**Background**
A restaurant chain wants robots in the shape of a waitress that carry dishes from the kitchen to the tables. The chain runs the robots itself and its own technicians repair them. Floors are tiled, often wet, and full of guests and children. Magnetic guide strip, 30 mm wide and 1.2 mm thick, and 13.56 MHz position cards are already laid.

**Goals**
- Carry 10 kg in all, in two stock serving pans of 450 x 350 mm, with rims between 600 and 1,150 mm above the floor.
- Travel at 0.6 m/s or more on the level, and climb and descend ramps of 1 in 12.
- Work 8 h on a charge at an average of 60 W, on 24 V; recharge after such a day within 5 h.
- Let a guest send it on by touch from either side.
- Stop from full speed within 0.5 m at one press, also when power fails. It must stay upright fully loaded, and hold on a ramp.
- Let one person wheel a dead robot away.

**Constraints**
- At most 620 mm wide, 870 mm long and 1,650 mm high; it must turn on the spot within a circle of 1.25 m.
- Empty mass: aim for 40 kg.
- Spilled drinks must not reach the electrics; outer surfaces are wiped daily.
- A technician with hand tools must exchange a complete wheel drive within 30 minutes.
- 200 robots a year, at a selling price of about 60,000 yuan.
- The maker builds guided vehicles. It has sheet-metal, welding, machining, plastics, painting and electronics shops, and suppliers for castings, mouldings, forgings, extrusions, gears, springs, composites, circuit boards and printed parts.

The designer's answer:

**A load that hangs in front of the wheels**

A waitress holds her trays out ahead, and that sets the base. The pans' middle lies 143 mm ahead of where the front castors touch the floor, so 10 kg there tips forward with 98 N x 0.143 m = 14 N m. I estimate 545 N for the loaded robot, with its centre of mass 515 mm high.

The ramp sets the drive. Climbing 1 in 12 takes 545 / 12 = 45 N. Rolling drag at 2 % adds 11 N, and a start at 0.3 m/s² adds 17 N. Together that is 73 N at the tyres.

The battery is the counterweight. The pack weighs 7.4 kg and sits low at the very back, 333 mm behind the front castors' contact, where it gives 24 N m. The robot then resists about 60 N m before its drive wheels lift (545 N x 0.111 m). The worst stop, with a hand pushing on the stop button, asks about 48. With the battery over the axle, only 50 would be left.

**Which wheels stand firm**

Two driven wheels 420 mm apart turn the robot on the spot, and castors in front and behind steady it. Six wheels on an uneven floor need some give. Springing the drive wheels is common in low vehicles, but a tall body would then stand on its castors. Their stems are only 68 mm from the middle in front and 120 mm behind, because they must swing inside the base band. Beside the centre of mass, the edge of support would be about 84 mm out. With firm drive wheels it is about 149 mm.

So the drive wheels and front castors are firm, and the rear castors are sprung and just touch a level floor. At the foot of a ramp they must give way by 162 / 12 = 13.5 mm; they have 14. Each spring presses with 41 N as fitted and 56 N at the end of travel. The castor's rod slides in two plastic bushes in a bent steel bracket.

Four acetal skids, 8 mm off the floor, catch the robot if a castor is stopped short.

**Two drives that pass each other**

Each bought gearmotor is 183 mm long with its brake and encoder. In line on the axle, the pair would need 366 mm, and there are 256 between the carriers. A spur pair of 20 and 30 teeth, module 1.5, sets each motor 37.5 mm off the axle. One lies ahead and one behind, with 23 mm between the motor cans where they pass.

The same pair supplies the missing torque. Driving the wheels directly, 1.6 N m would give 60 N from both, short of the 73 needed. Through the gears each wheel gets 1.6 x 1.5 x 0.96 = 2.3 N m, or 87 N for the pair. Top speed is 900°/s on a 106 mm wheel, 0.83 m/s.

The wheel runs on its own 12 mm shaft in two 6001 bearings, so the gearhead carries no weight. Even with the whole loaded weight on one wheel, the outer bearing sees 545 N x 40 / 16 = 1,363 N, against a static rating of about 2.4 kN. The gears are hobbed and hardened 42CrMo4. The aluminium case is milled, with its bearing seat and pin holes bored in one clamping. A round and a diamond pin locate it on the carrier that also holds the motor, which keeps the gears' centre distance.

**Stopping without current**

Each motor has a spring-applied brake of 0.06 N m. Through 21:1 that gives 1.26 N m per wheel, or 48 N at both tyres, and about 55 N with the gears' drag. The latching stop button has two contacts, and either alone cuts the drives and lets the brakes close. A twist-lock knob in the rear panel lifts both brakes through Bowden cables and blocks the drives while it is out.

**A steel frame inside a plastic figure**

The shells could carry the rack, but ABS creeps under a constant load and its seams are only cemented. A steel frame carries it instead. The rack hangs on bent arm tubes, these plug into a shoulder bar, and four 20 mm square uprights lead down to the decks. The middle stays free for cables.

The loaded rack puts 54 N m on the shoulders, 27 on each arm. In a 22 x 2 mm S355 tube (577 mm³) that is 47 MPa. A guest leaning on the middle of the trays with 100 N raises it to about 76, against a yield strength of 355.

Most frame and chassis parts are laser-cut and bent sheet or sawn tube. The 5 mm chassis plate is steel: aluminium would save mass, but in the one place where mass steadies the robot. The decks above it are aluminium.

**Skins for 200 a year**

The price decides here. Ten large injection moulds at, say, 200,000 yuan each come to 10,000 yuan per robot over the first year, a sixth of the price. Hand-laid glass needs cheap moulds but many hours. I choose vacuum-formed ABS, 3.3 mm thick. Forming asks for halves that leave the mould in one direction, so skirt, torso and head part at the shoulders' plane and each arm along its own middle, with 3° of draft. Backing strips line up the halves, which are cemented, filled and painted as one.

**The rack**

The cradle is one U of 1.5 mm stainless 304 with A-shaped sides. The lower pan is screwed down. The upper pan's four feet drop into holes in the rails, so it lifts off for washing. A box on each side holds a touch plate for the guest and a sensor.

**Power, boards and cables**

Eight hours at 60 W take 480 Wh of the pack's 768. At 5 A, 20 Ah go back in 4 h. All boards except the eyes' stand on one upright plate facing the rear hatch. Six cables climb between the uprights. Round screwed plugs behind the screen and at the neck part those of the arms, buttons and eyes, so an arm or the head comes off without cutting a wire. The skirt overlaps the base band, so spills run off outside. In front the sensor guard ends 2 mm under the hem and stands 1 mm ahead of it, so water from a plain hem could run in behind the guard. An ABS lip, cemented along the front of the hem, therefore stands out 7 mm. Its outer edge hangs lowest, and water drops from there about 4 mm ahead of the guard. Foam gaskets seal hatch and screen.

**Building and repairing it**

Assembly runs upward: wheel units, castors and sensors on the chassis plate, then boards and decks, frame, skirt, battery, torso, arms, head and rack. A wheel unit drops out downward after four screws, once its leads and brake cable are unhooked. The battery leaves through the hatch after eight panel screws, a plug and a buckle.

**Check against the brief**

- Payload and pans: 10 kg, 60 N above and 40 N below; rims at about 718 and 1,004 mm. Met.
- Size: 556 x 780 x 1,492 mm. Met. The pan corners sweep a radius of 549 mm, a circle of 1.10 m. Met.
- Speed: 0.83 m/s. Met. Ramp: 87 N against 73, enough by calculation; the gentler start below needs only 45 + 11 + 8 = 64 N. The front skids clear the ramp's foot by only about 0.5 mm, so driving on and off is to be tested. The rear springs and the robot's own weight hold 25 N m where an empty start uphill at 0.3 m/s² would ask 22, which is thin. On a ramp the controller therefore starts it at 0.15 m/s². Slope and start then push with 44 N instead of 51, which asks 22 x 44 / 51 = 19 N m. This start is to be tested too.
- Running time and charging: 480 of 768 Wh, and 4 h. Met.
- Touch from either side: an 86 mm touch plate on each side of the rack, 954 mm above the floor. Met.
- Stop: 55 N on 55.5 kg gives 1 m/s², so 0.35 m from full speed. Met by calculation on a dry, level floor; wet tiles are to be tested. Down a ramp only 55 - 45 = 10 N are left to stop it. A floor card before each ramp, added where none lies, therefore slows the robot to 0.3 m/s, from which it stops in 0.25 m.
- Staying upright: with brakes and rolling drag, a stop asks (55 + 11) N x 0.515 m = 34 N m of about 60. On a ramp the braked wheels skid before they can lift. An ordinary stop is met by calculation. The worst one is missed for want of margin: a hand on the button raises the 34 to about 48, and dishes set 100 mm forward lower the 60 to about 50. Front castors, skids, band and hem must move 75 mm forward, and the scanner and range sensor with them: 545 N x 0.075 m lifts the 50 to about 91, against 60 with the stronger brakes below. The longer chassis plate and band, the skirt's new front and the way over a ramp's foot have to be worked out.
- Holding on a ramp: the brakes alone give 48 N against 45, too little to rely on. Missed. Brakes of 0.09 N m, which give 71 N, must replace them, but only together with the longer base: on this one a stop could then ask 60 N m where 50 are left. The hold is to be tested.
- Wheeling it away: about 25 N by estimate. To be tested.
- Guests and children in its way: not shown. The scanner looks ahead less than 100 mm above the floor and a sensor on each side of the rack at 973 mm, but none watches the middle at that height. Whether a child there is seen in time has to be worked out.
- Spills: the boxes beside the pans have no gasket under their covers, and an open window in front of the sensor. Both must be sealed before the spill test.
- Daily wiping: paint, seams and the acrylic visor are to be tried with the chain's cleaner.
- The 30-minute drive exchange: to be tested.
- Empty mass: about 45.6 kg (545 N less the payload). The 40 kg aim is missed; the steel base and large battery are the price of standing firm. Will the chain accept that, and what these changes add?
- Price: not costed. Parts, moulds and hours must be added up before release.

The weakest point is a sideways push. About 74 N at the shoulders lifts a wheel, 14 % of the loaded weight. Wider support would need a wider base in the aisles. It must still take up the 620 mm allowed, with drive wheels and front castors farther out, and low ballast if a push test with full trays tips it. Until wheel wells, band and skirt are worked out for that, I count firmness against a push as missed. The soft castors cross the guide strip but not a door sill; the chain must say whether its routes have any. The only stop button is on the back, out of reach from in front: missed. One on each side of the rack, short enough for the allowed width and wired in series, must join it. Room behind the buttons has to be found, and a way for their cores: the arms' plugs have only four contacts, and the mast's grommets no free hole.

The model that follows has neither the longer and wider base nor the stronger brakes nor the stop buttons on the rack. All of them hold up its release, and so do the chain's answers on mass and sills.

design.py (build123d, millimetres) builds the pieces and their assembly, and ends with product, the parts list, where each made piece names the folder of its shop programs. Its other words: bodies: what moves as one, the first standing still; joins: how the copies of a body hold; joints: a tree, each at 0 in the pose drawn; stops: copies that meet at the end of a range; couples: gears, screws, belts and cables; rolls: how it runs on the floor; springs: their two ends; cables: drawn only; order: each copy with the way it comes from, and how far; show: about six seconds of the product at work; along: threaded on before the wire is fixed; in_place: wound, tied or threaded where it sits; carries: the load of its use; yearly: how many are made in a year; spec: the ratings, loads, sizes and flows of such a product; drives: what moves each axis; tools: tool points with their payload; tolerances: datums, sizes and fits that matter, by piece. Part 1 of 4:

FILE: design.py
import functools
import math
from bisect import bisect
from collections import defaultdict, namedtuple
from itertools import accumulate

from build123d import *


BOTTOM = (Align.CENTER, Align.CENTER, Align.MIN)
TOP = (Align.CENTER, Align.CENTER, Align.MAX)

# ---- Shells. The robot faces -y; skirt, torso and head part at y = 0, each arm along its own middle.
WALL = 3.3
DRAFT, RUN_OUT, PAINT = 3, 34, 0.04
SEAM = 0.085  # half of the cemented joint between two formed halves; it is filled and sanded before the shell is painted
HEM_Z, WAIST_Z, NECK_Z, CROWN_Z = 100, 826, 1254, 1492
NECK_R, WAIST_GAP = 57, 0.5
# Rows: height, half width, front, back, fullness in front, fullness behind.
SKIRT_ROWS = [(HEM_Z, 276, -306, 262, 2.15, 2.1), (170, 278, -304, 262, 2.15, 2.1), (300, 269, -286, 250, 2.2, 2.1), (450, 252, -254, 224, 2.2, 2.1), (560, 230, -222, 195, 2.2, 2.2),
              (660, 196, -184, 160, 2.3, 2.3), (750, 159, -146, 125, 2.4, 2.4), (WAIST_Z, 126, -114, 94, 2.5, 2.5)]
TORSO_ROWS = [(WAIST_Z, 126, -114, 94, 2.5, 2.5), (842, 133, -121, 99, 2.6, 2.6), (876, 135, -123, 100, 2.7, 2.7), (900, 128, -116, 94, 2.8, 2.8), (940, 131, -118, 94, 3, 3),
              (995, 140, -138, 98, 3.2, 3.5), (1040, 148, -166, 102, 3.4, 4), (1085, 150, -177, 104, 3.5, 4.2), (1135, 146, -156, 104, 3.6, 4.2), (1180, 145, -116, 102, 3.7, 4.2),
              (1212, 143, -82, 93, 3.6, 3.8), (1229, 131, -65, 72, 3.3, 3.2), (1235, 102, -61, 64, 2.6, 2.5), (1238, 72, -59, 60, 2.1, 2.1), (1244, 59, -58, 58, 2, 2), (NECK_Z, NECK_R, -NECK_R, NECK_R, 2, 2)]
HEAD_ROWS = [(NECK_Z, NECK_R, -NECK_R, NECK_R, 2, 2), (1268, NECK_R, -NECK_R, NECK_R, 2, 2), (1282, 64, -69, 70, 2, 2), (1300, 78, -87, 88, 2, 2), (1325, 92, -101, 108, 2, 2),
             (1350, 100, -107, 120, 2, 2), (1380, 104, -108, 124, 2, 2), (1410, 100, -103, 120, 2, 2), (1440, 88, -89, 106, 2, 2), (1462, 72, -71, 86, 2, 2),
             (1478, 51, -49, 61, 2, 2), (1487, 31, -30, 37, 2, 2), (1491, 14, -14, 16, 2, 2), (CROWN_Z, 6, -6, 6, 2, 2)]
APRON = [(0, 263), (50, 269), (100, 288), (150, 326), (187, 385), (208, 460), (207, 560), (178, 660), (143, 750), (113, 816), (98, 850)]  # half of its edge, x and z
APRON_RISE, APRON_RAMP = 1.5, 5
CHEST_HALF, CHEST_Z, CHEST_DEEP = 76, 1138, 11  # the sunken name field under the neck
BACK_Y = 86  # flat between the shoulder blades
SCREEN_Z, BUTTON_Z, BUTTON_X = 1115, 990, 28
SCREEN_SIZE, HATCH_SIZE, PANEL_RIM, PANEL_EDGE = (210, 160), (300, 250), 15, 7  # the hatch, high by wide, passes the battery
HATCH_Y, HATCH_Z, HATCH_LEAN = 216, 335, 9  # flat in the back of the skirt
ARM_HOLE, STOP_HOLE, START_HOLE = 50, 22.5, 19.25  # the stop button's hole is that of IEC 60947-5-1
FACE_W, FACE_Z, FACE_H = 156, 1388, 76  # window behind the visor
MOUTH_HALF, MOUTH_Z, MOUTH_DEEP = 30, 1323, 2
NECK_SCREW_Z = 1261  # two screws under the scarf hold the head
ARM_X, ELBOW_Z, SHOULDER_Z = 196, 852, 1168
# Rows from the elbow: length, half thickness, inner side, outer side, two fullnesses, and how far the middle drops.
UPPER_ARM_ROWS = [(10, 33, -27, 38, 2, 2), (50, 35, -28, 40, 2, 2), (150, 42, -35, 43, 2, 2), (250, 49, -41, 45, 2, 2), (310, 52, -44, 46, 2, 2), (332, 48, -41, 43, 2, 2),
                  (348, 39, -34, 35, 2, 2), (359, 25, -22, 22, 2, 2), (364, 12, -11, 11, 2, 2), (365, 6, -6, 6, 2, 2)]
FOREARM_ROWS = [(8, 34, -29, 35, 2.4, 2.4, 0), (70, 35, -30, 34, 2.5, 2.5, -8), (150, 34, -32, 31, 2.8, 2.8, -28), (230, 30, -35, 27, 3.2, 3.2, -51), (290, 24, -37, 24, 3.6, 3.6, -65),
                (345, 16, -38, 22, 4, 4, -73), (370, 14, -38, 21, 4, 4, -75), (378, 12, -35, 18, 4, 4, -75)]
ELBOW_R, ELBOW_IN, ELBOW_OUT, ELBOW_EDGE, ELBOW_BLEND = 42, 36, 47, 14, 2
STUB_R, STUB_LEN, ARM_EDGE, FINGER_EDGE = 41, 49, 6, 6.6
HAND_X, HAND_SCREWS, HAND_HOLE = -21, (-275, -345), 14  # the rack's posts, from the arm's middle
WRIST_LEAD, WRIST_HOLE = (-308, 79), 12  # y and height above the elbow where the key's lead leaves the hand; the hole passes its plug
HATCH = Plane((0, HATCH_Y, HATCH_Z), x_dir=(0, -math.sin(math.radians(HATCH_LEAN)), math.cos(math.radians(HATCH_LEAN))), z_dir=(0, math.cos(math.radians(HATCH_LEAN)), math.sin(math.radians(HATCH_LEAN))))
SCREEN = Plane((0, BACK_Y, SCREEN_Z), x_dir=(-1, 0, 0), z_dir=(0, 1, 0))
SCREEN_SCREWS, HATCH_SCREWS = ([(x * (size[0] / 2 - PANEL_EDGE), y * (size[1] / 2 - PANEL_EDGE)) for x in rows for y in rows if x or y] for size, rows in ((SCREEN_SIZE, (-1, 1)), (HATCH_SIZE, (-1, 0, 1))))


def stations(rows, step):
    """Rows at even steps, on curves that pass through the given ones and never overshoot them."""
    gaps = [math.hypot(b[0] - a[0], max(abs(v - u) for u, v in zip(a[1:], b[1:]))) for a, b in zip(rows, rows[1:])]
    rates = [[(v - u) / h for u, v in zip(a, b)] for a, b, h in zip(rows, rows[1:], gaps)]
    slopes = [rates[0], *([2 * p * q / (p + q) if p * q > 0 else 0 for p, q in zip(a, b)] for a, b in zip(rates, rates[1:])), rates[-1]]
    run, count, out = [0, *accumulate(gaps)], round(sum(gaps) / step), []
    for i in range(count + 1):
        k = min(bisect(run, s := run[-1] * i / count), len(gaps)) - 1
        t, h = (s - run[k]) / gaps[k], gaps[k]
        out.append([(1 + 2 * t) * (1 - t) ** 2 * a + t * (1 - t) ** 2 * h * p + t * t * (3 - 2 * t) * b + t * t * (t - 1) * h * q for a, b, p, q in zip(rows[k], rows[k + 1], slopes[k], slopes[k + 1])])
    return out


def arch(row, side, count):
    """Evenly spaced points of half a section, from +x over its crown to -x; the flanks lean in by the draft."""
    half, depth, fullness, middle = row[1], row[2 if side < 0 else 3], row[4 if side < 0 else 5], sum(row[6:])
    lean = math.tan(math.radians(DRAFT)) * abs(depth)
    turns = [k * math.pi / 400 for k in range(401)]
    rise = [math.sin(t) ** (2 / fullness) if 0 < k < 400 else 0 for k, t in enumerate(turns)]
    fine = [(middle + (half - lean * r) * math.copysign(abs(math.cos(t)) ** (2 / fullness), math.cos(t)), depth * r) for t, r in zip(turns, rise)]
    run = [0, *accumulate(math.dist(a, b) for a, b in zip(fine, fine[1:]))]
    spots = [(min(bisect(run, s := run[-1] * k / count), 400) - 1, s) for k in range(count + 1)]
    return [Vector(*(a + (b - a) * (s - run[i]) / (run[i + 1] - run[i]) for a, b in zip(fine[i], fine[i + 1])), row[0]) for i, s in spots]


def skin(rows, side, step, count, inset=0, dent=None, shut=False):
    """Rings of points over one side (-1 or 1, along y) of a shell, an inset under its surface. dent reshapes the surface; shut closes the last end."""
    grid = [[dent(p) if dent else p for p in arch(row, side, count)] for row in stations(rows, step)]
    rings, last = [], len(grid) - 1
    for i, ring in enumerate(grid):
        rings.append([])
        for k, p in enumerate(ring):
            across, along = ring[min(k + 1, count)] - ring[max(k - 1, 0)], grid[min(i + 1, last)][k] - grid[max(i - 1, 0)][k]
            q = p - (across.cross(along) * side).normalized() * inset
            if shut and i == last:
                q = Vector(q.X, q.Y, p.Z - inset)
            elif i in (0, last):
                q += along * ((p.Z - q.Z) / along.Z)
            rings[-1].append(Vector(q.X, q.Y if 0 < k < count else side * SEAM, q.Z))
    return rings


def ease(a, b, v):
    t = min(max((v - a) / (b - a), 0), 1)
    return t * t * (3 - 2 * t)


def curve(ring):
    return Edge.make_spline(ring, parameters=list(range(len(ring))))


def walled(outside, inside):
    """The wall between two skins."""
    return Solid.make_loft([Wire([curve(a), Edge.make_line(a[-1], b[-1]), curve(b[::-1]), Edge.make_line(b[0], a[0])]) for a, b in zip(outside, inside)])


def filled(rings, past):
    """The solid under a skin, carried on past the seam with its draft."""
    on, out = Vector(0, -math.copysign(past, rings[0][1].Y)), Vector(past * math.tan(math.radians(DRAFT)), 0)
    corners = lambda r: (r[-1], r[-1] + on - out, r[0] + on + out, r[0])
    return Solid.make_loft([Wire([curve(r), *map(Edge.make_line, corners(r)[:-1], corners(r)[1:])]) for r in rings])


def run_on(rings, last=True):
    """A skin as it is formed: it runs straight on past its open ends."""
    onward = lambda end, near: [[p + (p - q) * (RUN_OUT * k / 3 / abs(p.Z - q.Z)) for p, q in zip(end, near)] for k in (1, 2, 3)]
    return onward(rings[0], rings[1])[::-1] + rings + (onward(rings[-1], rings[-2]) if last else [])


def hatch_dent(p):
    proud = HATCH.to_local_coords(p).Z / HATCH.z_dir.Y
    return p - Vector(0, proud * ease(80, 28, abs(p.Z - HATCH_Z) - HATCH_SIZE[0] / 2) * ease(90, 30, abs(p.X) - HATCH_SIZE[1] / 2))


def skirt_skin(side, inset=0):
    return skin(SKIRT_ROWS, side, 22, 16, inset) if side < 0 else skin(SKIRT_ROWS, side, 16, 40, inset, hatch_dent)


def torso_dent(p):
    if p.Y > 0:
        return Vector(p.X, p.Y - max(p.Y - BACK_Y, 0) * ease(900, 950, p.Z), p.Z)
    return p + Vector(0, CHEST_DEEP * ease(CHEST_HALF + 8, CHEST_HALF - 8, abs(p.X)) * ease(CHEST_Z - 10, CHEST_Z + 14, p.Z) * ease(1228, 1190, p.Z))


def torso_skin(side, inset=0):
    return skin(TORSO_ROWS, side, 9, 44, inset, torso_dent)


def mouth_dent(p):
    return p + Vector(0, MOUTH_DEEP * ease(MOUTH_HALF, 4, abs(p.X)) * ease(12, 0, abs(p.Z - MOUTH_Z)))


def head_skin(side, inset=0):
    return skin(HEAD_ROWS, side, 8, 24, inset, mouth_dent, shut=True) if side < 0 else skin(HEAD_ROWS, side, 12, 16, inset, shut=True)


def apron(inset):
    """The raised apron on the skin that lies an inset under the skirt's front; its edge is a ramp."""
    ground = filled(run_on(skirt_skin(-1)), 1).faces().sort_by(SortBy.AREA)[-1]
    outline = Edge.make_spline([(-x, 0, z) for x, z in APRON[:0:-1]] + [(x, 0, z) for x, z in APRON])
    edge, feet, slopes = [ground.find_intersection_points(Axis(outline @ (k / 60), (0, -1, 0)))[0][0] for k in range(61)], [], []
    for k, p in enumerate(edge):
        up = ground.normal_at(p)
        inward = up.cross(edge[min(k + 1, 60)] - edge[max(k - 1, 0)]).normalized()
        feet.append(p - up * inset + inward * (inset * APRON_RISE / APRON_RAMP / 2))
        slopes.append(up * APRON_RISE + inward * APRON_RAMP)
    ramp = Face.make_surface_from_curves(*(curve([p + slope * reach for p, slope in zip(feet, slopes)]) for reach in (-1, 2)))
    layer = walled(run_on(skirt_skin(-1, inset - APRON_RISE)), run_on(skirt_skin(-1, inset + 0.5))).split(Plane.XY.offset(WAIST_Z + 14), Keep.BOTTOM)
    return max(layer.split(ramp, Keep.ALL), key=lambda piece: piece.bounding_box().min.Z)


def arm_body(side, inset=0):
    """The left arm's outer (1) or inner (-1) half about the elbow, or the room in it, carried on past the seam."""
    deep, past = (ELBOW_OUT if side > 0 else ELBOW_IN) - inset, 8 + inset
    with BuildPart() as arm:
        with Locations(Plane((-side * (past + 2), 0, 0), (0, 0, 1), (side, 0, 0))):
            Cone(ELBOW_R - inset + 0.05 * (past + 2), ELBOW_R - inset - 0.05 * deep, deep + past + 2, align=BOTTOM)
        fillet(arm.edges().filter_by(GeomType.CIRCLE).sort_by(Axis.X)[-(side > 0)], ELBOW_EDGE - inset)
        add(Plane((0, 0, 0), (0, -1, 0), (0, 0, 1)) * filled(skin(UPPER_ARM_ROWS, side, 12, 10, inset, shut=True), past))
        add(Plane((0, 0, 0), (0, 0, -1), (0, -1, 0)) * filled(skin(FOREARM_ROWS, side, 14, 14, inset, shut=True), past + 1))
        split(bisect_by=Plane((0, inset + 1 - FOREARM_ROWS[-1][0], 0), z_dir=(-side * math.tan(math.radians(DRAFT)), 1, 0)))  # finger tips
        fillet(arm.faces().sort_by(Axis.Y)[0].edges().sort_by(SortBy.LENGTH)[-1], FINGER_EDGE if side > 0 and not inset else ARM_EDGE - inset)
        if side < 0:
            with Locations(Plane((-2, 0, SHOULDER_Z - ELBOW_Z), (0, 0, 1), (-1, 0, 0))):
                Cone(STUB_R + 2 - inset, STUB_R - inset, STUB_LEN - 2 - inset, align=BOTTOM)
            fillet(arm.edges().filter_by(GeomType.CIRCLE).sort_by(Axis.X)[0], ARM_EDGE - inset)
    return arm.part


def drilled(holes):
    """The cutters for a list of (mouth, direction, diameter, depth)."""
    return [Solid.make_cylinder(d / 2, depth, Plane(at, z_dir=along)) for at, along, d, depth in holes]


def window(mouth, width, height, depth, inset=0):
    """A routed opening, from its mouth inward."""
    with BuildPart() as room:
        with BuildSketch(mouth):
            RectangleRounded(width - 2 * inset, height - 2 * inset, WINDOW_R - inset)
        extrude(amount=-depth)
    return room.part


WINDOW_R = 6
HATCH_WINDOW = (Plane((0, HATCH_Y + 23, HATCH_Z), (1, 0, 0), (0, 1, 0)), HATCH_SIZE[1] - 2 * PANEL_RIM, HATCH_SIZE[0] - 2 * PANEL_RIM - 4, 49)
SCREEN_WINDOW = (Plane((0, BACK_Y + 1, SCREEN_Z), (1, 0, 0), (0, 1, 0)), SCREEN_SIZE[0] - 2 * PANEL_RIM, SCREEN_SIZE[1] - 2 * PANEL_RIM, 6)
FACE_WINDOW = (Plane((0, -110, FACE_Z), (1, 0, 0), (0, -1, 0)), FACE_W, FACE_H, 68)
ARMHOLES = [((side * 155, 0, SHOULDER_Z), (-side, 0, 0), ARM_HOLE, 25) for side in (-1, 1)]
BUTTON_HOLES = [((x, BACK_Y + 2, BUTTON_Z), (0, -1, 0), d, 8) for x, d in ((BUTTON_X, STOP_HOLE), (-BUTTON_X, START_HOLE))]
SCREEN_HOLES, HATCH_HOLES = ([(plane.from_local_coords((x, y, 2)), -plane.z_dir, 4.5, 8) for x, y in screws] for plane, screws in ((SCREEN, SCREEN_SCREWS), (HATCH, HATCH_SCREWS)))
NECK_HOLES = {side: [((0, side * (NECK_R + 2), NECK_SCREW_Z), (0, -side, 0), 4, 8)] for side in (-1, 1)}
ARM_HOLES = {1: [((35, *WRIST_LEAD), (-1, 0, 0), WRIST_HOLE, 27)],
             -1: [((-STUB_LEN - 2, 0, SHOULDER_Z - ELBOW_Z), (1, 0, 0), ARM_HOLE, 7), *(((HAND_X, y, 96), (0, 0, -1), HAND_HOLE, 24) for y in HAND_SCREWS)]}


def open_shell(skin_of, side, low, high, raised=None):
    """Half of a shell that is trimmed at two heights."""
    with BuildPart() as shell:
        add(walled(run_on(skin_of(side)), run_on(skin_of(side, WALL))))
        if raised:
            add(raised(0))
            add(raised(WALL), mode=Mode.SUBTRACT)
        split(bisect_by=Plane.XY.offset(low))
        split(bisect_by=Plane.XY.offset(high), keep=Keep.BOTTOM)
    return shell.part


def make_skirt_front():
    return open_shell(skirt_skin, -1, HEM_Z, WAIST_Z, apron)


def make_skirt_back():
    with BuildPart() as skirt:
        add(open_shell(skirt_skin, 1, HEM_Z, WAIST_Z))
        add([window(*HATCH_WINDOW), *drilled(HATCH_HOLES)], mode=Mode.SUBTRACT)
    return skirt.part


def make_torso_front():
    with BuildPart() as torso:
        add(open_shell(torso_skin, -1, WAIST_Z + WAIST_GAP, NECK_Z - 2 * SEAM))
        add(drilled(ARMHOLES), mode=Mode.SUBTRACT)
    return torso.part


def make_torso_back():
    with BuildPart() as torso:
        add(open_shell(torso_skin, 1, WAIST_Z + WAIST_GAP, NECK_Z - 2 * SEAM))
        add([window(*SCREEN_WINDOW), *drilled(ARMHOLES + BUTTON_HOLES + SCREEN_HOLES)], mode=Mode.SUBTRACT)
    return torso.part


def head_half(side):
    with BuildPart() as head:
        add(filled(run_on(head_skin(side), last=False), 4))
        add(filled(run_on(head_skin(side, WALL), last=False), 8), mode=Mode.SUBTRACT)
        split(bisect_by=Plane.XY.offset(NECK_Z))
        split(bisect_by=Plane((0, side * SEAM, 0), z_dir=(0, side, 0)))
    return head.part


def make_head_front():
    with BuildPart() as head:
        add(head_half(-1))
        add([window(*FACE_WINDOW), *drilled(NECK_HOLES[-1])], mode=Mode.SUBTRACT)
    return head.part


def make_head_back():
    with BuildPart() as head:
        add(head_half(1))
        add(drilled(NECK_HOLES[1]), mode=Mode.SUBTRACT)
    return head.part


@functools.cache
def arm_half(side):
    with BuildPart() as arm:
        add(arm_body(side))
        split(bisect_by=Plane((-2 * side, 0, 0), z_dir=(side, 0, 0)))
        fillet([e for e in arm.edges().filter_by(GeomType.BSPLINE) if max(abs(e.center().Y), abs(e.center().Z)) < ELBOW_R + 8 and e.bounding_box().size.X > 3], ELBOW_BLEND)
        add([arm_body(side, WALL), *drilled(ARM_HOLES[side])], mode=Mode.SUBTRACT)
        split(bisect_by=Plane((side * SEAM, 0, 0), z_dir=(side, 0, 0)))
    return arm.part


def make_left_arm_outer():
    return arm_half(1)


def make_left_arm_inner():
    return arm_half(-1)


def make_right_arm_outer():
    return mirror(arm_half(1), Plane.YZ)


def make_right_arm_inner():
    return mirror(arm_half(-1), Plane.YZ)


# ---- Bent strip. A path is the strip's middle line: a number is a flat, (degrees to the left, inside radius) a bend.
def walk(start, heading, steps, t):
    """Each step's first and last place and heading, with the middle one between them for a bend."""
    p, legs = Vector(*start), []
    for step in steps:
        ahead = Vector(1, 0).rotate(Axis.Z, heading)
        if isinstance(step, tuple):
            centre = p + ahead.rotate(Axis.Z, math.copysign(90, step[0])) * (step[1] + t / 2)
            legs.append([(centre + (p - centre).rotate(Axis.Z, step[0] * f), heading + step[0] * f) for f in (0, 0.5, 1)])
        else:
            legs.append([(p, heading), (p + ahead * step, heading)])
        p, heading = legs[-1][-1]
    return legs


def bent(start, heading, steps, t):
    """The section of a bent strip."""
    legs = walk(start, heading, steps, t)
    beside = lambda pose, side: pose[0] + Vector(0, side * t / 2).rotate(Axis.Z, pose[1])
    edges = [(Edge.make_line if len(leg) == 2 else Edge.make_three_point_arc)(*(beside(pose, side) for pose in leg)) for side in (1, -1) for leg in legs]
    face = Face(Wire(edges + [Edge.make_line(beside(pose, 1), beside(pose, -1)) for pose in (legs[0][0], legs[-1][-1])]))
    return face if face.normal_at().Z > 0 else -face


def half_way(y, middle, steps, t):
    """Where a strip ends that crosses x = 0 at y, with its middle step there."""
    return walk((0, y), 0, [(middle[0] / 2, middle[1]) if isinstance(middle, tuple) else middle / 2, *steps], t)[-1][-1]


def both_ways(y, middle, steps, t):
    """The section of a strip that is alike on both sides of x = 0."""
    end, heading = half_way(y, middle, steps, t)
    return bent((-end.X, end.Y), -heading, [*steps[::-1], middle, *steps], t)


def brushed(plain, t):
    """A sheet piece that is too large for the tumbler. Its cut edges are brushed at the bench, on both faces; the break is drawn wherever a finger meets it."""
    with BuildPart() as piece:
        add(plain)
        beside = defaultdict(list)
        for face in piece.faces():
            for edge in face.edges():
                beside[edge].append(face)
        square = lambda edge: abs(Vector.get_angle(*(face.normal_at(edge @ 0.5) for face in beside[edge])) - 90) < 15
        broad = [face for face in piece.faces() if face.area > t * face.outer_wire().length]
        chamfer([edge for face in broad for wire in face.wires() if wire.length > SMALL_RIM for edge in wire.edges() if square(edge)], EDGE_BREAK)
    return piece.part


def four(x, y, cy=0):
    return [(a * x, cy + b * y) for a in (-1, 1) for b in (-1, 1)]


def holes(d, points):
    """Round holes in the sketch in hand."""
    return [Pos(*p) * Face(Wire.make_circle(d / 2)) for p in points]


def blind_hole(at, along, d, length, drill, depth):
    """A reamed or tapped length, the drilled hole beyond it, and the drill's point."""
    r = drill / 2
    return Plane(at, z_dir=along) * Solid.revolve(Face(Wire.make_polygon([(0, 0, 0), (d / 2, 0, 0), (d / 2, 0, length), (r, 0, length), (r, 0, depth), (0, 0, depth + 0.6 * r)])), 360, Axis.Z)


def tapped_hole(at, along, size, thread):
    return blind_hole(at, along, size, thread, TAP_DRILL[size], thread + 3 * PITCH[size])


PITCH, TAP_DRILL = {3: 0.5, 4: 0.7, 5: 0.8, 6: 1, 8: 1.25}, {3: 2.5, 4: 3.3, 5: 4.2, 6: 5, 8: 6.8}
CLEAR = {3: 3.4, 4: 4.5, 5: 5.5, 6: 6.6, 8: 9, 10: 10.5}
CLINCH = {4: (5.4, 7.9, 2), 6: (8.7, 11, 4)}  # shank, body, height of self-clinching nuts
STANDOFF_D = 4.2
EDGE_BREAK, SMALL_RIM = 0.3, 18  # of brushed sheet, and the most that a hole for a screw or press nut measures round
GROMMET, SMALL_GROMMET, GROMMET_LIP = 14, 8, 1.5  # their holes
GX12, GX12_HOLE = 12, 12.2  # the round plugs for arms, buttons and head

# ---- Visor, eyes and the rings that carry the shells.
BOND = 0.15  # adhesive between a shell and what it is bonded to
VISOR_T, VISOR_Z, VISOR_H, VISOR_LEAN = 2, 1348, 97, 10
VISOR_NOSE, VISOR_R, VISOR_ARC, VISOR_CORNER, VISOR_SPLAY = -116, 125, 90, 12, 13
VISOR_CHEEK, VISOR_WRAP_R = 36, 130  # flat beside the eyes, and the curve that follows the temple
VISOR_TEMPLE, VISOR_TIP, VISOR_TIP_R = -54, 12, 32  # where its upper edge starts to fall, and its round end at the ear
VISOR_RIM, VISOR_SILL, RIM_END, MASK_T, MASK_GLUE = 4.5, 3, -28, 0.5, 0.05
TUNNEL_PLAY, TUNNEL_WALL, TUNNEL_END = 0.4, 1.4, 29
CATCH_X, CATCH_W, CATCH_BARB, CATCH_RAMP, CATCH_SLIT = 24, 12, 0.6, 5, 2
EYE_X, EYE_Y, EYE_Z = 44, -56, FACE_Z
EYE_BOARD, EYE_SCREWS, EYE_PLUG, EYE_STAND, EYE_RIM = (60, 70), (25.5, 30.5), (0, -2), 3, 2
EYE_W, EYE_H, EYE_PUPIL, EYE_DOT = 46, 64, (13, 28), 4.6
PCB = 1.6
VISOR_FOOT = Plane((0, VISOR_NOSE, VISOR_Z), x_dir=(1, 0, 0), z_dir=(0, math.sin(math.radians(VISOR_LEAN)), math.cos(math.radians(VISOR_LEAN))))
CAP_Z, CAP_EDGE = (806, 836), 6
RING_WALL, RING_FLOOR = 3, 4
PLUG_Z, PLUG_H, PLUG_PLAY, NECK_SCREWS, NECK_LEAD = 1246, 21, 0.4, 20, (0, -27)
HEM_RING_Z, HEM_RING_T, HEM_RING_PLAY = 102, 5, 1.5
DRIP_REACH, DRIP_EDGE, DRIP_H, DRIP_GROOVE, DRIP_HALF = 7, 2, 8, 3, 120  # the lip along the front of the hem; it is wider than the sensor guard


def visor_path(lift, t):
    """The visor in plan, or a layer of thickness t whose inside lies lift outside the visor's."""
    return -lift - t / 2, (VISOR_ARC, VISOR_R + lift), [3, (90 - VISOR_SPLAY - VISOR_ARC / 2, VISOR_CORNER + lift), VISOR_CHEEK, (VISOR_SPLAY, VISOR_WRAP_R + lift), 40], t


def last_leg(path, frame=Location()):
    """The plane on the right side of a strip's last flat."""
    end, heading = half_way(*path)
    ahead, left = (Vector(1, 0).rotate(Axis.Z, heading + a) for a in (0, 90))
    return Plane(frame * Plane(end - left * path[3] / 2, ahead, left).location)


def visor_profile(inset=0):
    """The visor seen from the side."""
    low, high, r = VISOR_Z + inset, VISOR_Z + VISOR_H - inset, VISOR_TIP_R - inset
    ear, temple = Vector(VISOR_TIP - VISOR_TIP_R, VISOR_Z + VISOR_TIP_R), Vector(VISOR_TEMPLE - inset / 3, high)
    touch = ear + ((temple - ear).normalized() * r).rotate(Axis.Z, -math.degrees(math.acos(r / (temple - ear).length)))
    with BuildPart() as prism:
        with BuildSketch(Plane.YZ):
            with BuildLine():
                Polyline(touch, temple, (VISOR_NOSE - 10, high + (temple.X - VISOR_NOSE + 10) * math.tan(math.radians(VISOR_LEAN))), (VISOR_NOSE - 10, low), (ear.X, low))
                ThreePointArc((ear.X, low), ear + Vector(r, 0), touch)
            make_face()
        extrude(amount=130, both=True)
    return prism.part


def across_the_face(section):
    with BuildPart() as band:
        with BuildSketch(VISOR_FOOT.offset(-10)):
            add(section)
        extrude(amount=VISOR_H + 45)
        add(visor_profile(), mode=Mode.INTERSECT)
    return band.part


def tunnel(inset, end):
    """The way of the eyes' light, back to y = end."""
    return window(FACE_WINDOW[0].offset(10), FACE_W, FACE_H, end - FACE_WINDOW[0].origin.Y + 10, inset)


def make_visor():
    return across_the_face(both_ways(*visor_path(0, VISOR_T)))


MASK_PATH = visor_path(-MASK_T - MASK_GLUE, MASK_T)


def make_visor_mask():
    """Black film inside the smoked visor; it leaves only the eyes to be seen."""
    with BuildPart() as mask:
        add(across_the_face(both_ways(*MASK_PATH)))
        add(tunnel(TUNNEL_PLAY + TUNNEL_WALL, EYE_Y), mode=Mode.SUBTRACT)
    return mask.part


def eye_screws():
    return [(side * EYE_X + x, z) for side in (-1, 1) for x, z in four(*EYE_SCREWS, EYE_Z)]


def catch_y(way):
    """Where the face's inside meets the window's upper (1) or lower (-1) edge at a catch."""
    inside = filled(run_on(head_skin(-1, WALL + BOND), last=False), 1)
    return inside.find_intersection_points(Axis((CATCH_X + CATCH_W / 2, -200, FACE_Z + way * (FACE_H / 2 + CATCH_BARB)), (0, 1, 0)))[0][0].Y


def make_visor_frame():
    """The black rim between visor and face, and the tunnel through the face, with the eye boards behind its wall.
    It snaps into the face; a finger through the neck lifts its two lower tongues, and it tilts out forward with boards and leads."""
    board_y, end_y = EYE_Y - PCB, EYE_Y + 9
    wall_y = board_y - EYE_STAND
    flanks = both_ways(*visor_path(-MASK_T - 2 * MASK_GLUE - 1, 1)).outer_wire().edges().sort_by(SortBy.LENGTH)[2:]
    rim = max(Wire.combine(flanks), key=lambda w: w.length)
    room = across_the_face(Face(Wire([*rim.edges(), Edge.make_line(rim @ 0, rim @ 1)])))
    square_ends = [VISOR_FOOT.location * Pos(side * FACE_W / 2, 0) * Box(2 * WINDOW_R, 2 * TUNNEL_END, 2 * VISOR_H) for side in (-1, 1)]
    head, brow = filled(run_on(head_skin(-1, -BOND), last=False), 60), Plane((0, VISOR_TEMPLE, VISOR_Z + VISOR_H), z_dir=VISOR_FOOT.z_dir).offset(-1.2)
    with BuildPart() as frame:
        add(room)
        split(bisect_by=Plane.XZ.offset(-RIM_END))
        add([Pos(0, 0, (VISOR_SILL - VISOR_RIM) / 2) * visor_profile((VISOR_SILL + VISOR_RIM) / 2), head], mode=Mode.SUBTRACT)
        add((room & tunnel(TUNNEL_PLAY, end_y)) - square_ends)
        with BuildSketch(Plane.YZ):  # rib under the brow
            with Locations((0, FACE_Z + FACE_H / 2 - 1)):
                Rectangle(-2 * VISOR_NOSE, VISOR_H, align=(Align.CENTER, Align.MIN))
        rib = extrude(amount=1.5, both=True, mode=Mode.PRIVATE)
        add((rib & room) - filled(run_on(head_skin(-1, -0.5), last=False), 60))
        extrude(head.intersect(Face.make_rect(400, 400, brow)).faces()[0], 3, dir=brow.z_dir, mode=Mode.SUBTRACT)  # no feather edge at the forehead
        add([tunnel(TUNNEL_PLAY + TUNNEL_WALL, wall_y - RING_WALL), window(Plane((0, wall_y, FACE_Z), (1, 0, 0), (0, -1, 0)), FACE_W, FACE_H, end_y - wall_y, TUNNEL_PLAY + TUNNEL_WALL)], mode=Mode.SUBTRACT)
        with BuildSketch(Plane.XZ.offset(-wall_y)):
            with Locations((-EYE_X, EYE_Z), (EYE_X, EYE_Z)):
                Ellipse(EYE_W / 2 + EYE_RIM, EYE_H / 2 + EYE_RIM)
        extrude(amount=RING_WALL, mode=Mode.SUBTRACT)
        with BuildSketch(Plane.XZ.offset(-board_y)):
            with Locations(*eye_screws()):
                Circle(3.5)
        extrude(amount=2 * EYE_STAND + RING_WALL)
        add(drilled([((x, board_y, z), (0, -1, 0), 2.3, 10) for x, z in eye_screws()]), mode=Mode.SUBTRACT)
        catches = {way: (catch_y(way), FACE_Z + way * (FACE_H / 2 - TUNNEL_PLAY)) for way in (-1, 1)}
        for x in (-CATCH_X, CATCH_X):  # barbs on roof and floor
            with BuildSketch(Plane.YZ.offset(x)):
                for way, (y, z) in catches.items():
                    Polygon(*[(y, z), (y + CATCH_RAMP, z), (y + 1, z + way * (TUNNEL_PLAY + CATCH_BARB)), (y, z + way * (TUNNEL_PLAY + CATCH_BARB))][::way], align=None)
            extrude(amount=CATCH_W / 2, both=True)
        root = wall_y - 2 * RING_WALL
        for way, (tip, z) in catches.items():  # each barb stands on a tongue
            with BuildSketch(Plane.XY.offset(z)):
                with Locations((-CATCH_X, root), (CATCH_X, root)):
                    Rectangle(CATCH_W + 2 * CATCH_SLIT, root - tip + CATCH_SLIT, align=(Align.CENTER, Align.MAX))
                    Rectangle(CATCH_W, root - tip, align=(Align.CENTER, Align.MAX), mode=Mode.SUBTRACT)
            extrude(amount=-way * TUNNEL_WALL, mode=Mode.SUBTRACT)
    return frame.part


def girth(skin_of, z, inset):
    """A shell's closed section at a height, an inset under its surface."""
    points = []
    for side in (-1, 1):
        cut = filled(run_on(skin_of(side, inset), last=skin_of != head_skin), 1).intersect(Face.make_rect(900, 900, Plane.XY.offset(z)))
        edge = cut.edges().sort_by(SortBy.LENGTH)[-1]
        points += sorted((Vector(*tuple(edge @ ((k + 0.5) / 24))[:2], z) for k in range(24)), key=lambda p: side * p.X)
    return Wire([Edge.make_spline(points, periodic=True, parameters=list(range(len(points) + 1)))])


def cap_body(inset=0, low=CAP_Z[0]):
    """The waist cap, or the room in it: a cone that carries the skirt's slope on into the torso."""
    foot, waist = (girth(skirt_skin, z, WALL + BOND + inset).edge() for z in (CAP_Z[0], WAIST_Z - 1))
    along = lambda z: Wire([Edge.make_spline([a + (b - a) * ((z - a.Z) / (b.Z - a.Z)) for a, b in ((foot @ (k / 48), waist @ (k / 48)) for k in range(48))], periodic=True, parameters=list(range(49)))])
    with BuildPart() as body:
        add(Solid.make_loft([along(low), along(CAP_Z[1] - inset)], ruled=True))
        fillet(body.edges().sort_by(Axis.Z)[-1], CAP_EDGE - inset)
    return body.part


def make_waist_cap():
    """Bonded into the skirt's top; the skirt hangs on it and the torso stands over it."""
    with BuildPart() as cap:
        add(cap_body())
        add([cap_body(WALL, CAP_Z[0] - 2), *(window(*opening) for opening in CAP_WINDOWS), *drilled(CAP_HOLES)], mode=Mode.SUBTRACT)
    return cap.part


def make_neck_plug():
    """Bonded into the torso's neck and screwed to the mast; the head stands over its upper half."""
    rim = NECK_Z - 0.5
    spigot = lambda inset, z: Face(Pos(0, 0, z - NECK_SCREW_Z) * girth(head_skin, NECK_SCREW_Z, WALL + PLUG_PLAY + inset))
    with BuildPart() as plug:
        add(Solid.make_loft([girth(torso_skin, z, WALL + BOND) for z in (PLUG_Z, (PLUG_Z + rim) / 2, rim)]))
        extrude(spigot(0, rim), PLUG_Z + PLUG_H - rim, dir=(0, 0, 1))
        chamfer(plug.edges().group_by(Axis.Z)[-1], 0.8)
        extrude(spigot(RING_WALL, PLUG_Z + RING_FLOOR), PLUG_H, dir=(0, 0, 1), mode=Mode.SUBTRACT)
        with Locations(*((0, side * (NECK_R - WALL - 8), PLUG_Z + 1) for side in NECK_HOLES)):
            Box(10, 12, PLUG_H - 1, align=BOTTOM)
        add(drilled([*(((0, side * NECK_R, NECK_SCREW_Z), (0, -side, 0), 2.8, 20) for side in NECK_HOLES), ((*NECK_LEAD, PLUG_Z), (0, 0, 1), GX12 + 8, 5), *(((x, y, PLUG_Z), (0, 0, 1), CLEAR[4], 5) for x, y in four(NECK_SCREWS, NECK_SCREWS))]), mode=Mode.SUBTRACT)
    return plug.part


def make_hem_ring():
    """Keeps the hem in shape and centres it on the base band."""
    with BuildPart() as ring:
        with BuildSketch():
            add(Face(Pos(0, 0, -HEM_RING_Z) * girth(skirt_skin, HEM_RING_Z, WALL + BOND)))
            with Locations((0, BASE_Y)):
                SlotCenterToCenter(2 * BASE_STRETCH, 2 * (BAND_R + HEM_RING_PLAY), rotation=90, mode=Mode.SUBTRACT)
        extrude(amount=HEM_RING_T)
    return ring.part


def make_drip_lip():
    """Cemented to the front of the hem. Its outer edge hangs lowest, so that water drops ahead of the sensor guard and can't creep back."""
    layer = lambda reach, inset: walled(run_on(skirt_skin(-1, -reach)), run_on(skirt_skin(-1, inset)))
    with BuildPart() as lip:
        add(layer(DRIP_REACH, -BOND))
        with Locations((0, 0, HEM_Z)):
            Box(2 * DRIP_HALF, 800, DRIP_H, align=BOTTOM, mode=Mode.INTERSECT)
        add(layer(DRIP_REACH - DRIP_EDGE, 0.5).split(Plane.XY.offset(HEM_Z + DRIP_GROOVE), Keep.BOTTOM), mode=Mode.SUBTRACT)
    return lip.part


# ---- Backing strips. One lies across the inside of each seam: it lines the halves up, and both are cemented to it
BACKING_T, BACKING_DEEP, BACKING_GAP = 10, 7, 3
ARM_BACKING_END, ARM_PADS, ARM_PAD_W, ARM_PAD_PLAY = -255, (130, -200), 16, 0.3  # the pads hold the shell on its tube, above the elbow and ahead of it


def seam_room(room, plane):
    """A shell's inside where the strip's edge meets it, as a sketch."""
    return plane.to_local_coords(room.intersect(Face.make_rect(3000, 3000, plane)).faces()[0])


def backing(skin_of, low, high, inward):
    """The strip in the left seam between two heights."""
    room = seam_room(filled(run_on(skin_of(1, WALL + BOND)), 1), Plane.XZ.offset(-BACKING_T / 2))
    with BuildPart() as strip:
        with BuildSketch():
            with Locations((0, low)):
                Rectangle(SKIRT_ROWS[1][1], high - low, align=Align.MIN)
            add(room, mode=Mode.INTERSECT)
            add(Pos(Vector(inward) * BACKING_DEEP) * room, mode=Mode.SUBTRACT)
        extrude(amount=BACKING_T / 2, both=True)
    return strip.part


def make_skirt_backing():
    return backing(skirt_skin, HEM_RING_Z + HEM_RING_T + BACKING_GAP, CAP_Z[0] - BACKING_GAP, (-1, 0))


def make_torso_backing():
    return backing(torso_skin, CAP_Z[1] + BACKING_GAP, SHOULDER_Z - ARM_HOLE / 2 - BACKING_GAP, (-1, 0))


def make_shoulder_backing():
    return backing(torso_skin, SHOULDER_Z + ARM_HOLE / 2 + BACKING_GAP, PLUG_Z - 2 * BACKING_GAP, (-1, -1))


def make_head_backing():
    room = seam_room(filled(run_on(head_skin(-1, WALL + BOND), last=False), 1), Plane.XZ.offset(BACKING_T / 2))
    ear_z, half = HEAD_ROWS[6][:2]
    with BuildPart() as arch:
        with BuildSketch():
            add(room)
            add(scale(room, 1 - BACKING_DEEP / half, about=(0, ear_z, 0), mode=Mode.PRIVATE), mode=Mode.SUBTRACT)
            split(bisect_by=Plane.ZX.offset(HEAD_ROWS[3][0]))
        extrude(amount=BACKING_T / 2, both=True)
    return arch.part


def make_arm_backing():
    """One strip from the wrist round shoulder and elbow and back to the wrist."""
    room = seam_room(arm_body(-1, WALL + BOND), Plane.YZ.offset(-BACKING_T / 2))
    rim, above, ahead = WALL + BACKING_DEEP, *ARM_PADS
    upper = [(half - rim, z) for z, half, *_ in UPPER_ARM_ROWS[:5]]
    fore = [(-y, -drop, half - rim) for y, half, *_, drop in FOREARM_ROWS[:5]]
    on_tube = [Pos(0, above) * Rot(0, 0, 90), Pos(ahead, -ahead * math.tan(math.radians(TUBE_RISE)) - TUBE_DROP) * Rot(0, 0, -TUBE_RISE)]
    with BuildPart() as loop:
        with BuildSketch():
            with BuildSketch(mode=Mode.PRIVATE) as opening:
                Polygon(*upper, *((-y, z) for y, z in upper[::-1]), align=None)
                Polygon(*((y, z + half) for y, z, half in fore), *((y, z - half) for y, z, half in fore[::-1]), align=None)
                Circle(ELBOW_R - rim)
                with Locations((0, upper[-1][1])):
                    Circle(upper[-1][0] + 0.5)
                with Locations(*on_tube):
                    Rectangle(ARM_PAD_W, 2 * ELBOW_R, mode=Mode.SUBTRACT)
                    Rectangle(ARM_PAD_W + 2, TUBE_D + 2 * ARM_PAD_PLAY)
            add(room)
            add(opening.sketch, mode=Mode.SUBTRACT)
            split(bisect_by=Plane.YZ.offset(ARM_BACKING_END))
        extrude(amount=BACKING_T / 2, both=True)
    return loop.part


# ---- Panels in the back
PANEL_T, GASKET_T, NUT_FRAME_T = 2, 3, 2
M4_SPACER = (8, 4.3, 2)  # one at each screw stops the foam at two thirds of its thickness
SPEAKER_AT, SPEAKER_PITCH, SPEAKER_FRAME, SPEAKER_CONE, SPEAKER_GAP = (70, 0), 53, 66, 56, 6
BREAKER_AT, CHARGE_AT, BREAKER_CUT, CHARGE_HOLE = (95, -70), (95, 70), (30, 22), 16.2
RELEASE_AT, RELEASE_HOLE = (0, 0), 20.2  # the knob that lifts both brakes by hand
SPEAKER_SCREWS = four(SPEAKER_PITCH / 2, SPEAKER_PITCH / 2)


def panel_rim(size, screws, screw_hole, t):
    with BuildPart() as rim:
        with BuildSketch():
            RectangleRounded(*size, PANEL_EDGE)
            RectangleRounded(*(v - 4 * PANEL_EDGE for v in size), WINDOW_R, mode=Mode.SUBTRACT)
            add(holes(screw_hole, screws), mode=Mode.SUBTRACT)
        extrude(amount=t)
    return rim.part


def make_screen_frame():
    return panel_rim(SCREEN_SIZE, SCREEN_SCREWS, CLINCH[4][0], NUT_FRAME_T)


def make_hatch_frame():
    return panel_rim(HATCH_SIZE, HATCH_SCREWS, CLINCH[4][0], NUT_FRAME_T)


def make_screen_gasket():
    return panel_rim(SCREEN_SIZE, SCREEN_SCREWS, M4_SPACER[0], GASKET_T)


def make_hatch_gasket():
    return panel_rim(HATCH_SIZE, HATCH_SCREWS, M4_SPACER[0], GASKET_T)


def plain_service_panel():
    with BuildPart() as panel:
        with BuildSketch():
            RectangleRounded(*HATCH_SIZE, PANEL_EDGE)
            add(holes(CLEAR[4], HATCH_SCREWS) + holes(CHARGE_HOLE, [CHARGE_AT]) + holes(RELEASE_HOLE, [RELEASE_AT]), mode=Mode.SUBTRACT)
            with Locations(BREAKER_AT):
                Rectangle(*BREAKER_CUT, mode=Mode.SUBTRACT)
            with Locations(SPEAKER_AT):
                with Locations(*SPEAKER_SCREWS):
                    Circle(CLEAR[3] / 2, mode=Mode.SUBTRACT)
                for radius, count in ((0, 1), (11, 6), (22, 12)):
                    with PolarLocations(radius, count):
                        Circle(3, mode=Mode.SUBTRACT)
        extrude(amount=PANEL_T)
    return panel.part


def make_service_panel():
    return brushed(plain_service_panel(), PANEL_T)


def make_speaker_ring():
    """Leaves the cone its stroke, and shuts the sound holes off from the inside."""
    with BuildPart() as ring:
        with BuildSketch():
            RectangleRounded(SPEAKER_FRAME + 2, SPEAKER_FRAME + 2, 6)
            add(holes(SPEAKER_CONE, [(0, 0)]) + holes(CLEAR[4], SPEAKER_SCREWS), mode=Mode.SUBTRACT)
        extrude(amount=SPEAKER_GAP)
    return ring.part


# ---- Base. Its sizes count from the middle of the band, which lies BASE_Y ahead of the shoulders.
# It stands firm on the drive wheels and the front castors. The rear castors are sprung and only just touch a level floor, so they take no weight off the wheels.
# With 10 kg on the trays the centre of mass lies 515 high and 111 behind the front castors' contact; the drive wheels bear 310 N, the front castors 235 N.
# It takes 59 N m to lift the drive wheels, where the brakes ask 34, and 48 with a hand on the stop button. The brakes act through these wheels, so they can't pitch it over.
# Sideways no wheel lifts under 87 N m, which is 74 N at the shoulders. Tipping over the front skids takes 16 J; castors that catch at full speed put 11 J into it.
BASE_Y, BASE_STRETCH = -25, 20
AXLE_Y = 20  # behind the centre of mass, empty and loaded, where the band is still at its widest
BAND_R, BAND_T, BAND_Z, BAND_H = 236, 1.2, 18, 94
BAND_TAIL_Y, BAND_TAIL_RISE = 150, 6  # its lower edge steps up there, so that the tail clears the foot of a ramp of 1 in 12
BAND_GAP, BAND_KINK, BAND_TAB = 29, 13, 26  # the band stops so many degrees short of the front and turns out into a tab
GUARD_Z, GUARD_H, GUARD_SCREWS = 15, 83, (50, 84)
LUG_ANGLES, LUG_R, BAND_LUG_T = (-52, 28), 221, 4  # the front pair and the rear pair, from the x axis
CHASSIS_R, CHASSIS_T, CHASSIS_Z, CHASSIS_NOSE = 232, 5, 61, (58, -213)  # the scanner's notch is so wide and begins there
CHASSIS_TOP = CHASSIS_Z + CHASSIS_T
# The castors stand as far out as their swing allows.
Castor = namedtuple("Castor", "d width tread trail height stem pin")
FRONT_CASTOR, REAR_CASTOR = Castor(50, 48, 16.5, 19, CHASSIS_Z, 10, 8), Castor(40, 40, 13, 16, 49, 8, 7)
FRONT_CASTORS, REAR_CASTORS = ([(x, y), (-x, y)] for x, y in ((68, -194), (120, 166)))
SKIDS = [(side * x, y) for x, y in ((42, -258), (185, -140)) for side in (-1, 1)]  # they catch the robot if its castors are stopped short or it is pushed aside
SKID_D, SKID_Z, SKID_SEAT, SKID_BORE, SKID_CHAMFER, SKID_RIM = 20, 8, 25, 10, 3, 12
PILLARS, PILLAR_D, PILLAR_THREAD = [(-45, -140), (45, -140), (180, 70), (-180, 70)], 16, 18  # the front pair stands by the castors
LOWER_PILLAR_H, UPPER_PILLAR_H, DECK_RIM, LOWER_DECK_T, UPPER_DECK_T, DECK_WINDOWS = 150, 240, 16, 2, 5, (56, [(-130, 40), (130, 40), (0, -90)])
LOWER_DECK_Z = CHASSIS_TOP + LOWER_PILLAR_H
DECK_TOP = LOWER_DECK_Z + LOWER_DECK_T
UPPER_DECK_Z = DECK_TOP + UPPER_PILLAR_H
BATTERY, BATTERY_Y, HOLDER_T, HOLDER_SCREWS, HOLDER_LIP = (186, 140, 180), 158, 1.5, four(103, 45), 16  # it lifts out behind the decks, by its handle
HOLDER_WINDOW = (96, 96)
STRAP_W, STRAP_T, STRAP_PLAY, STRAP_EYE = 25, 1.2, 0.1, (20, 30)  # the webbing is looped round a bar of the tray, between these heights
# The strip sensor lies 72 from the nearer motor, and farther from its brake, so that their fields stay well under the strip's.
STRIP_AT, STRIP_LEAD, RANGER_LEAD, READER_LEAD, UNDER_Z, UNDER_SPACER = (0, -130), (0, -135), (0, -165), (0, -85), 24, 20  # the floor sensors hang under their leads
UNDER_SCREWS = [(side * x, y) for x, (_, y) in ((70, STRIP_AT), (34, READER_LEAD)) for side in (-1, 1)]
SHELF_T, SHELF_W, SHELF_Y, SHELF_SCREWS = 5, (52, 32), (-269, -226, -176), four(10, 9, -193)  # narrow between the castors
SHELF_Z = CHASSIS_Z - UNDER_SPACER
SCANNER, RANGER = (50, 50, 54), (30, 22, 13)
SCANNER_Y, RANGER_Y, SCANNER_SCREWS, RANGER_SCREWS = -244, -260, [(-18, -236), (18, -236)], [(-19, -260), (19, -260)]
RANGER_Z = SHELF_Z - SHELF_T - RANGER[2] / 2  # its lenses
GUARD_WINDOW, GUARD_EYE = (172, 34, 75), (26, 13, RANGER_Z)  # width, height and middle of the two openings
BAND_STEPS = [2 * BASE_STRETCH, (BAND_GAP - 90, BAND_R - BAND_T), 4, (BAND_KINK, 2), BAND_TAB]
BAND_PATH = (BASE_STRETCH + BAND_R - BAND_T / 2, (-180, BAND_R - BAND_T), BAND_STEPS, BAND_T)
TAB_TIP, TAB_HEADING = half_way(*BAND_PATH)
TAB_BACK, TAB_OUT = (Vector(1, 0).rotate(Axis.Z, TAB_HEADING + a) for a in (180, 90))
GUARD_ANGLE = BAND_GAP + BAND_KINK
GUARD_R = (TAB_TIP + TAB_OUT * BAND_T).X / math.sin(math.radians(GUARD_ANGLE))
GUARD_NOSE = (TAB_TIP + TAB_OUT * BAND_T).Y - GUARD_R * (1 - math.cos(math.radians(GUARD_ANGLE)))
LUG_PLACES = [Pos(0, math.copysign(BASE_STRETCH, angle)) * Rot(0, 0, turn) for angle in LUG_ANGLES for turn in (angle, 180 - angle)]

# ---- Wheel unit. x runs out along the axle from the carrier's outer face.
WHEEL_D, WHEEL_W, TRACK = 106, 30, 420
MODULE, PINION_TEETH, GEAR_TEETH, BACKLASH = 1.5, 20, 30, 0.15
MOTOR_Y = MODULE * (PINION_TEETH + GEAR_TEETH) / 2
TEETH_X, TEETH_W, PINION_X, PINION_HUB, GEAR_HUB, HUB_ROOT = 14, 12, 4, 24, 20, 0.8
SHAFT_D, SHAFT_SLIP, SHAFT_THREAD, COLLAR_D = 12, 0.03, 10, 16
KEY, KEY_FLOOR, HUB_KEYWAY, KEYWAY_R = 4, 3.5, 7.9, 0.5  # DIN 6885, from the axis; round corners for the quench
BEARING_D, BEARING_W, BEARING_X, BEARING_SEAT = 28, 8, (34, 50), 28.01  # 6001; the load stands still on the outer rings, so they slide by hand into an H7 seat, between shoulder and circlip
CLIP_GROOVE = (29.4, 1.3)  # DIN 472, 28

CASE_Y, CASE_HALF, CASE_BODY, CASE_L, CASE_BOSS, CASE_POCKET, CASE_ROOM, CASE_CORNER = (-34, 74), 33, 35, 61, 40, 30, 26.5, 8
DOWEL_D, DOWEL_L, DOWEL_HOLE, DOWEL_DEEP = 4, 10, 4.03, 7
JIG_POSITION, MILL_POSITION = 0.05, 0.03  # of the pin holes in carrier and case
DIAMOND_SHANK, DIAMOND_OVERSIZE, DIAMOND_LAND, DIAMOND_FLANK = 5, 0.02, 0.8, 30  # a round dowel locates the case; a diamond pin clocks it, and leaves their distance free
PIN_BORES, REAM_STOCK = (DOWEL_D, DIAMOND_SHANK), 0.2
CASE_SCREWS, CASE_DOWELS, CASE_THREAD = [(y, z) for y in (-26, 65) for z in (-25, 25)], [(-16, 27), (55, -27)], 10
HUB_X, SPACER = BEARING_X[1] + BEARING_W, (17, SHAFT_D + 0.1, 5)
WHEEL_X = HUB_X + SPACER[2] + WHEEL_W / 2
GEAR_END = BEARING_X[0] - SPACER[2]
SHAFT_X = (TEETH_X + 0.5, WHEEL_X + WHEEL_W / 2 - 9.5)
KEYS = [(17.5, 10), (64.5, 16)]  # start and length
UNIT_X = TRACK / 2 - WHEEL_X
CARRIER_T, CARRIER_R, CARRIER_REACH, CARRIER_HEEL, WELL_PLAY, TYRE_PLAY = 4, 4, 40, 14, 2, 4  # the carrier's ends reach a heel's depth under the axle
CARRIER_FEET, FOOT_TOP = [(-88, CASE_Y[0] - CARRIER_T), (CASE_Y[1] + CARRIER_T, 104)], CHASSIS_Z - WHEEL_D / 2  # they lie under the chassis plate, before and behind the well
UNIT_SCREWS = [(16, -77), (16, -49), (16, 91), (32, 91)]
SET_SCREW, MOTOR_PCD, MOTOR_BOSS = 5, 44, 32
GEARBOX, CAN, BRAKE, ENCODER, MOTOR_SHAFT = (56, 50), (52, 92), (50, 25), (47, 16), (32, 25)  # diameter and length; the shaft's length and its flat's
MOTOR_SCREWS = four(MOTOR_PCD / 2 / math.sqrt(2), MOTOR_PCD / 2 / math.sqrt(2))

# ---- Sprung rear castors. Each is screwed into a rod that slides in two bushes of a bracket; x runs outward from the rod.
# They hold 25 N m when the empty robot leans back; starting up a ramp of 1 in 12 at 0.15 m/s2 asks 19. At the ramp's foot they give way by 14.
BRACKET_T, BRACKET_H, BRACKET_W, BRACKET_WEB, BRACKET_TOE, BRACKET_SCREWS = 4, 68, (58, 28), 20, 13, [(0, -22), (0, 22)]  # wide at the foot, narrow on top
BRACKET_TOP = CHASSIS_TOP + BRACKET_H
BUSH_D, BUSH_L, BUSH_FLANGE, BUSH_LIP, BUSH_OVERSIZE, BUSH_PLAY = 14, 9, 20, 1, 0.06, 0.08  # ISO 3547, in an H7 hole; the play is that of its bore after pressing
ROD_D, ROD_PLAY, ROD_THREAD, ROD_FOOT_THREAD, ROD_ADJUST = 12, 0.04, 16, 16, 2  # its lock nut isn't drawn tight, but set so that the castor just touches a level floor
ROD_WASHER, BUFFER_T, BUFFER_D = (24, 8.4, 2), 3, 20
ROD_CLIP, CLIP_PLAY, SEAT_T = (18.5, 9, 1.1), 0.05, 2.5  # DIN 6799, 9: outside, groove, thickness
SPRING_D, SPRING_WIRE, SPRING_COILS, SPRING_FITTED, SPRING_FREE = 18, 1.6, 14, 50, 88  # 1.1 N/mm: 41 N as fitted, 56 N at the end of the travel
ROD_Z = REAR_CASTOR.height + ROD_WASHER[2]
TRAVEL = CHASSIS_TOP - BUSH_LIP - ROD_Z
SPRING_Z, BUFFER_Z = BRACKET_TOP - BRACKET_T - SPRING_FITTED, BRACKET_TOP + BUSH_LIP
ROD_SHOULDER = BUFFER_Z + BUFFER_T - ROD_ADJUST - ROD_Z
ROD_L = ROD_SHOULDER + ROD_THREAD
CLIP_Z = SPRING_Z - SEAT_T - ROD_CLIP[2] - ROD_Z

# ---- Board plate. It stands between the decks and faces the hatch, so that every plug, fuse and screw is reached from there; on it y runs down
BOARD_PLATE_Y, BOARD_PLATE_W, BOARD_PLATE_T, BOARD_PLATE_FLANGE, BOARD_PLATE_SCREWS = -6, 226, 2, 24, [(-104, -20), (104, -20)]
LEAD_SLOT, LOWER_WINDOW = (210, 22, 0, 50), (100, [(0, -85)])  # in the lower deck
MAIN_BOARD, MAIN_AT, MAIN_SCREWS = (180, 84), (0, -18), [(x, y) for x in (-84, 0, 84) for y in (-23, 23)]
POWER_BOARD, POWER_AT, POWER_SCREWS = (92, 80), (0, 72), four(41, 35)
DRIVER_BOARD, DRIVER_AT, DRIVER_SCREWS = (60, 50), [(79, 72), (-79, 72)], four(25, 20)
DRIVER_PLUGS = {"supply": (-14, -17), "signal": (7, -18), "motor": (-8, 17), "brake": (10, 18)}
POWER_PLUGS = {"battery": (0, 33), "breaker": (-35, 12), "charge": (36, 12), "left driver": (28, -7), "right driver": (28, -20), "supply": (-8, -26), "power": (8, -26)}
MAIN_PLUGS = {**{name: (16 * k - 72, 35) for k, name in enumerate(("right driver", "right encoder", "strip", "scanner", "supply", "power", "ranger", "reader", "left encoder", "left driver"))},
              **{name: (16 * k - 56, -35) for k, name in enumerate(("radio", "right exit", "start", "screen", "eyes", "stop", "left exit", "voice"))}}
BOARD_LIFT = 10
# Bought boxes with two lugs: middle, size, pitch of the lugs' screws along x, count of sockets.
VOICE, RADIO = ((70, -90), (48, 44, 18), 60, 2), ((-70, -90), (44, 30, 14), 56, 1)
LUG_T = 3
BOX_LUGS = [(x + side * pitch / 2, y) for (x, y), _, pitch, _ in (VOICE, RADIO) for side in (-1, 1)]
BOARD_SCREWS = [(a + x, b + y) for (a, b), screws in ((MAIN_AT, MAIN_SCREWS), (POWER_AT, POWER_SCREWS), *((at, DRIVER_SCREWS) for at in DRIVER_AT)) for x, y in screws]

# ---- Mast and arm tubes
MAST_Y, MAST_X, MAST_HALF, UPRIGHT, UPRIGHT_WALL, MAST_T, FOOT_T = -8, 55, 28, 20, 1.2, 3, 4
MAST_Z = UPPER_DECK_Z + UPPER_DECK_T
FOOT_PLATE, FOOT_SCREWS, WAIST_PLATE, TOP_PLATE, MAST_SLOT = (184, 130), four(80, 53, MAST_Y), (148, 146), (142, 88), (72, 16)
FOOT_BAYS = [(76, 74), (40, 56)]  # cut out of its long and its short edges, by half
TOP_T, TOP_BAY = 4, (76, 24)  # the top plate passes the loaded rack's 54 N m from the shoulder bar to the uprights
WAIST_SCREWS, ARM_SOCKETS, BUTTON_SOCKET_AT = four(40, 62, MAST_Y), [(30, 26), (-30, 26)], (0, 26)  # the arms and the torso's two buttons plug in behind the screen
SHOULDER_BAR, BAR, BAR_WALL, SPIGOT, SPIGOT_X, SPIGOT_SCREWS = 220, 30, 2, 25, (38, 114), (52, 80)
SPIGOT_R, SPIGOT_LEAD_IN, SPIGOT_THREAD = 1.5, 1, 13
BAR_SHIFT = (BAR - 2 * BAR_WALL - SPIGOT) / 2  # the screws draw the spigot into the bar's lower rear corner
BAR_Z = SHOULDER_Z + BAR_SHIFT
UPRIGHT_L = BAR_Z - BAR / 2 - TOP_T - FOOT_T - MAST_Z
POST_L, NECK_FLANGE = PLUG_Z - MAST_T - BAR_Z - BAR / 2, 76
CAP_WINDOWS = [(Plane((0, y, CAP_Z[1] + 1)), width, height, WALL + 2) for y, width, height in ((MAST_Y, TOP_PLATE[0] + 6, TOP_PLATE[1] + 12), (-BAR_SHIFT, SHOULDER_BAR + 3, BAR + 6))]  # the mast passes
CAP_HOLES = [((x, y, CAP_Z[1] + 1), (0, 0, -1), CLEAR[4], 7) for x, y in WAIST_SCREWS]
TUBE_D, TUBE_WALL, TUBE_R, TUBE_RISE, TUBE_DROP, TUBE_REACH = 22, 2, 42, 14, 6, 304
ARM_FLANGE, ARM_LEAD, ARM_LEAD_SLIT = 66, 19, 5
HAND_T, HAND_Z, HAND_SPACER = 6, 66, 25

# ---- Rack. Its sizes count from the middle of the cradle's underside.
RACK_Y, RACK_Z, RACK_T, RACK_R = -343, 694, 1.5, 4
RACK_X, RACK_FOOT, RACK_TOP, RACK_NECK, RACK_H, RACK_HEM = 235, 147, 78, 227, 303, 9
LEG, POST, WINDOWS = 33, 20, ((26, 118), (138, 208))
CRADLE_WINDOW = (344, 236)  # under the lower tray
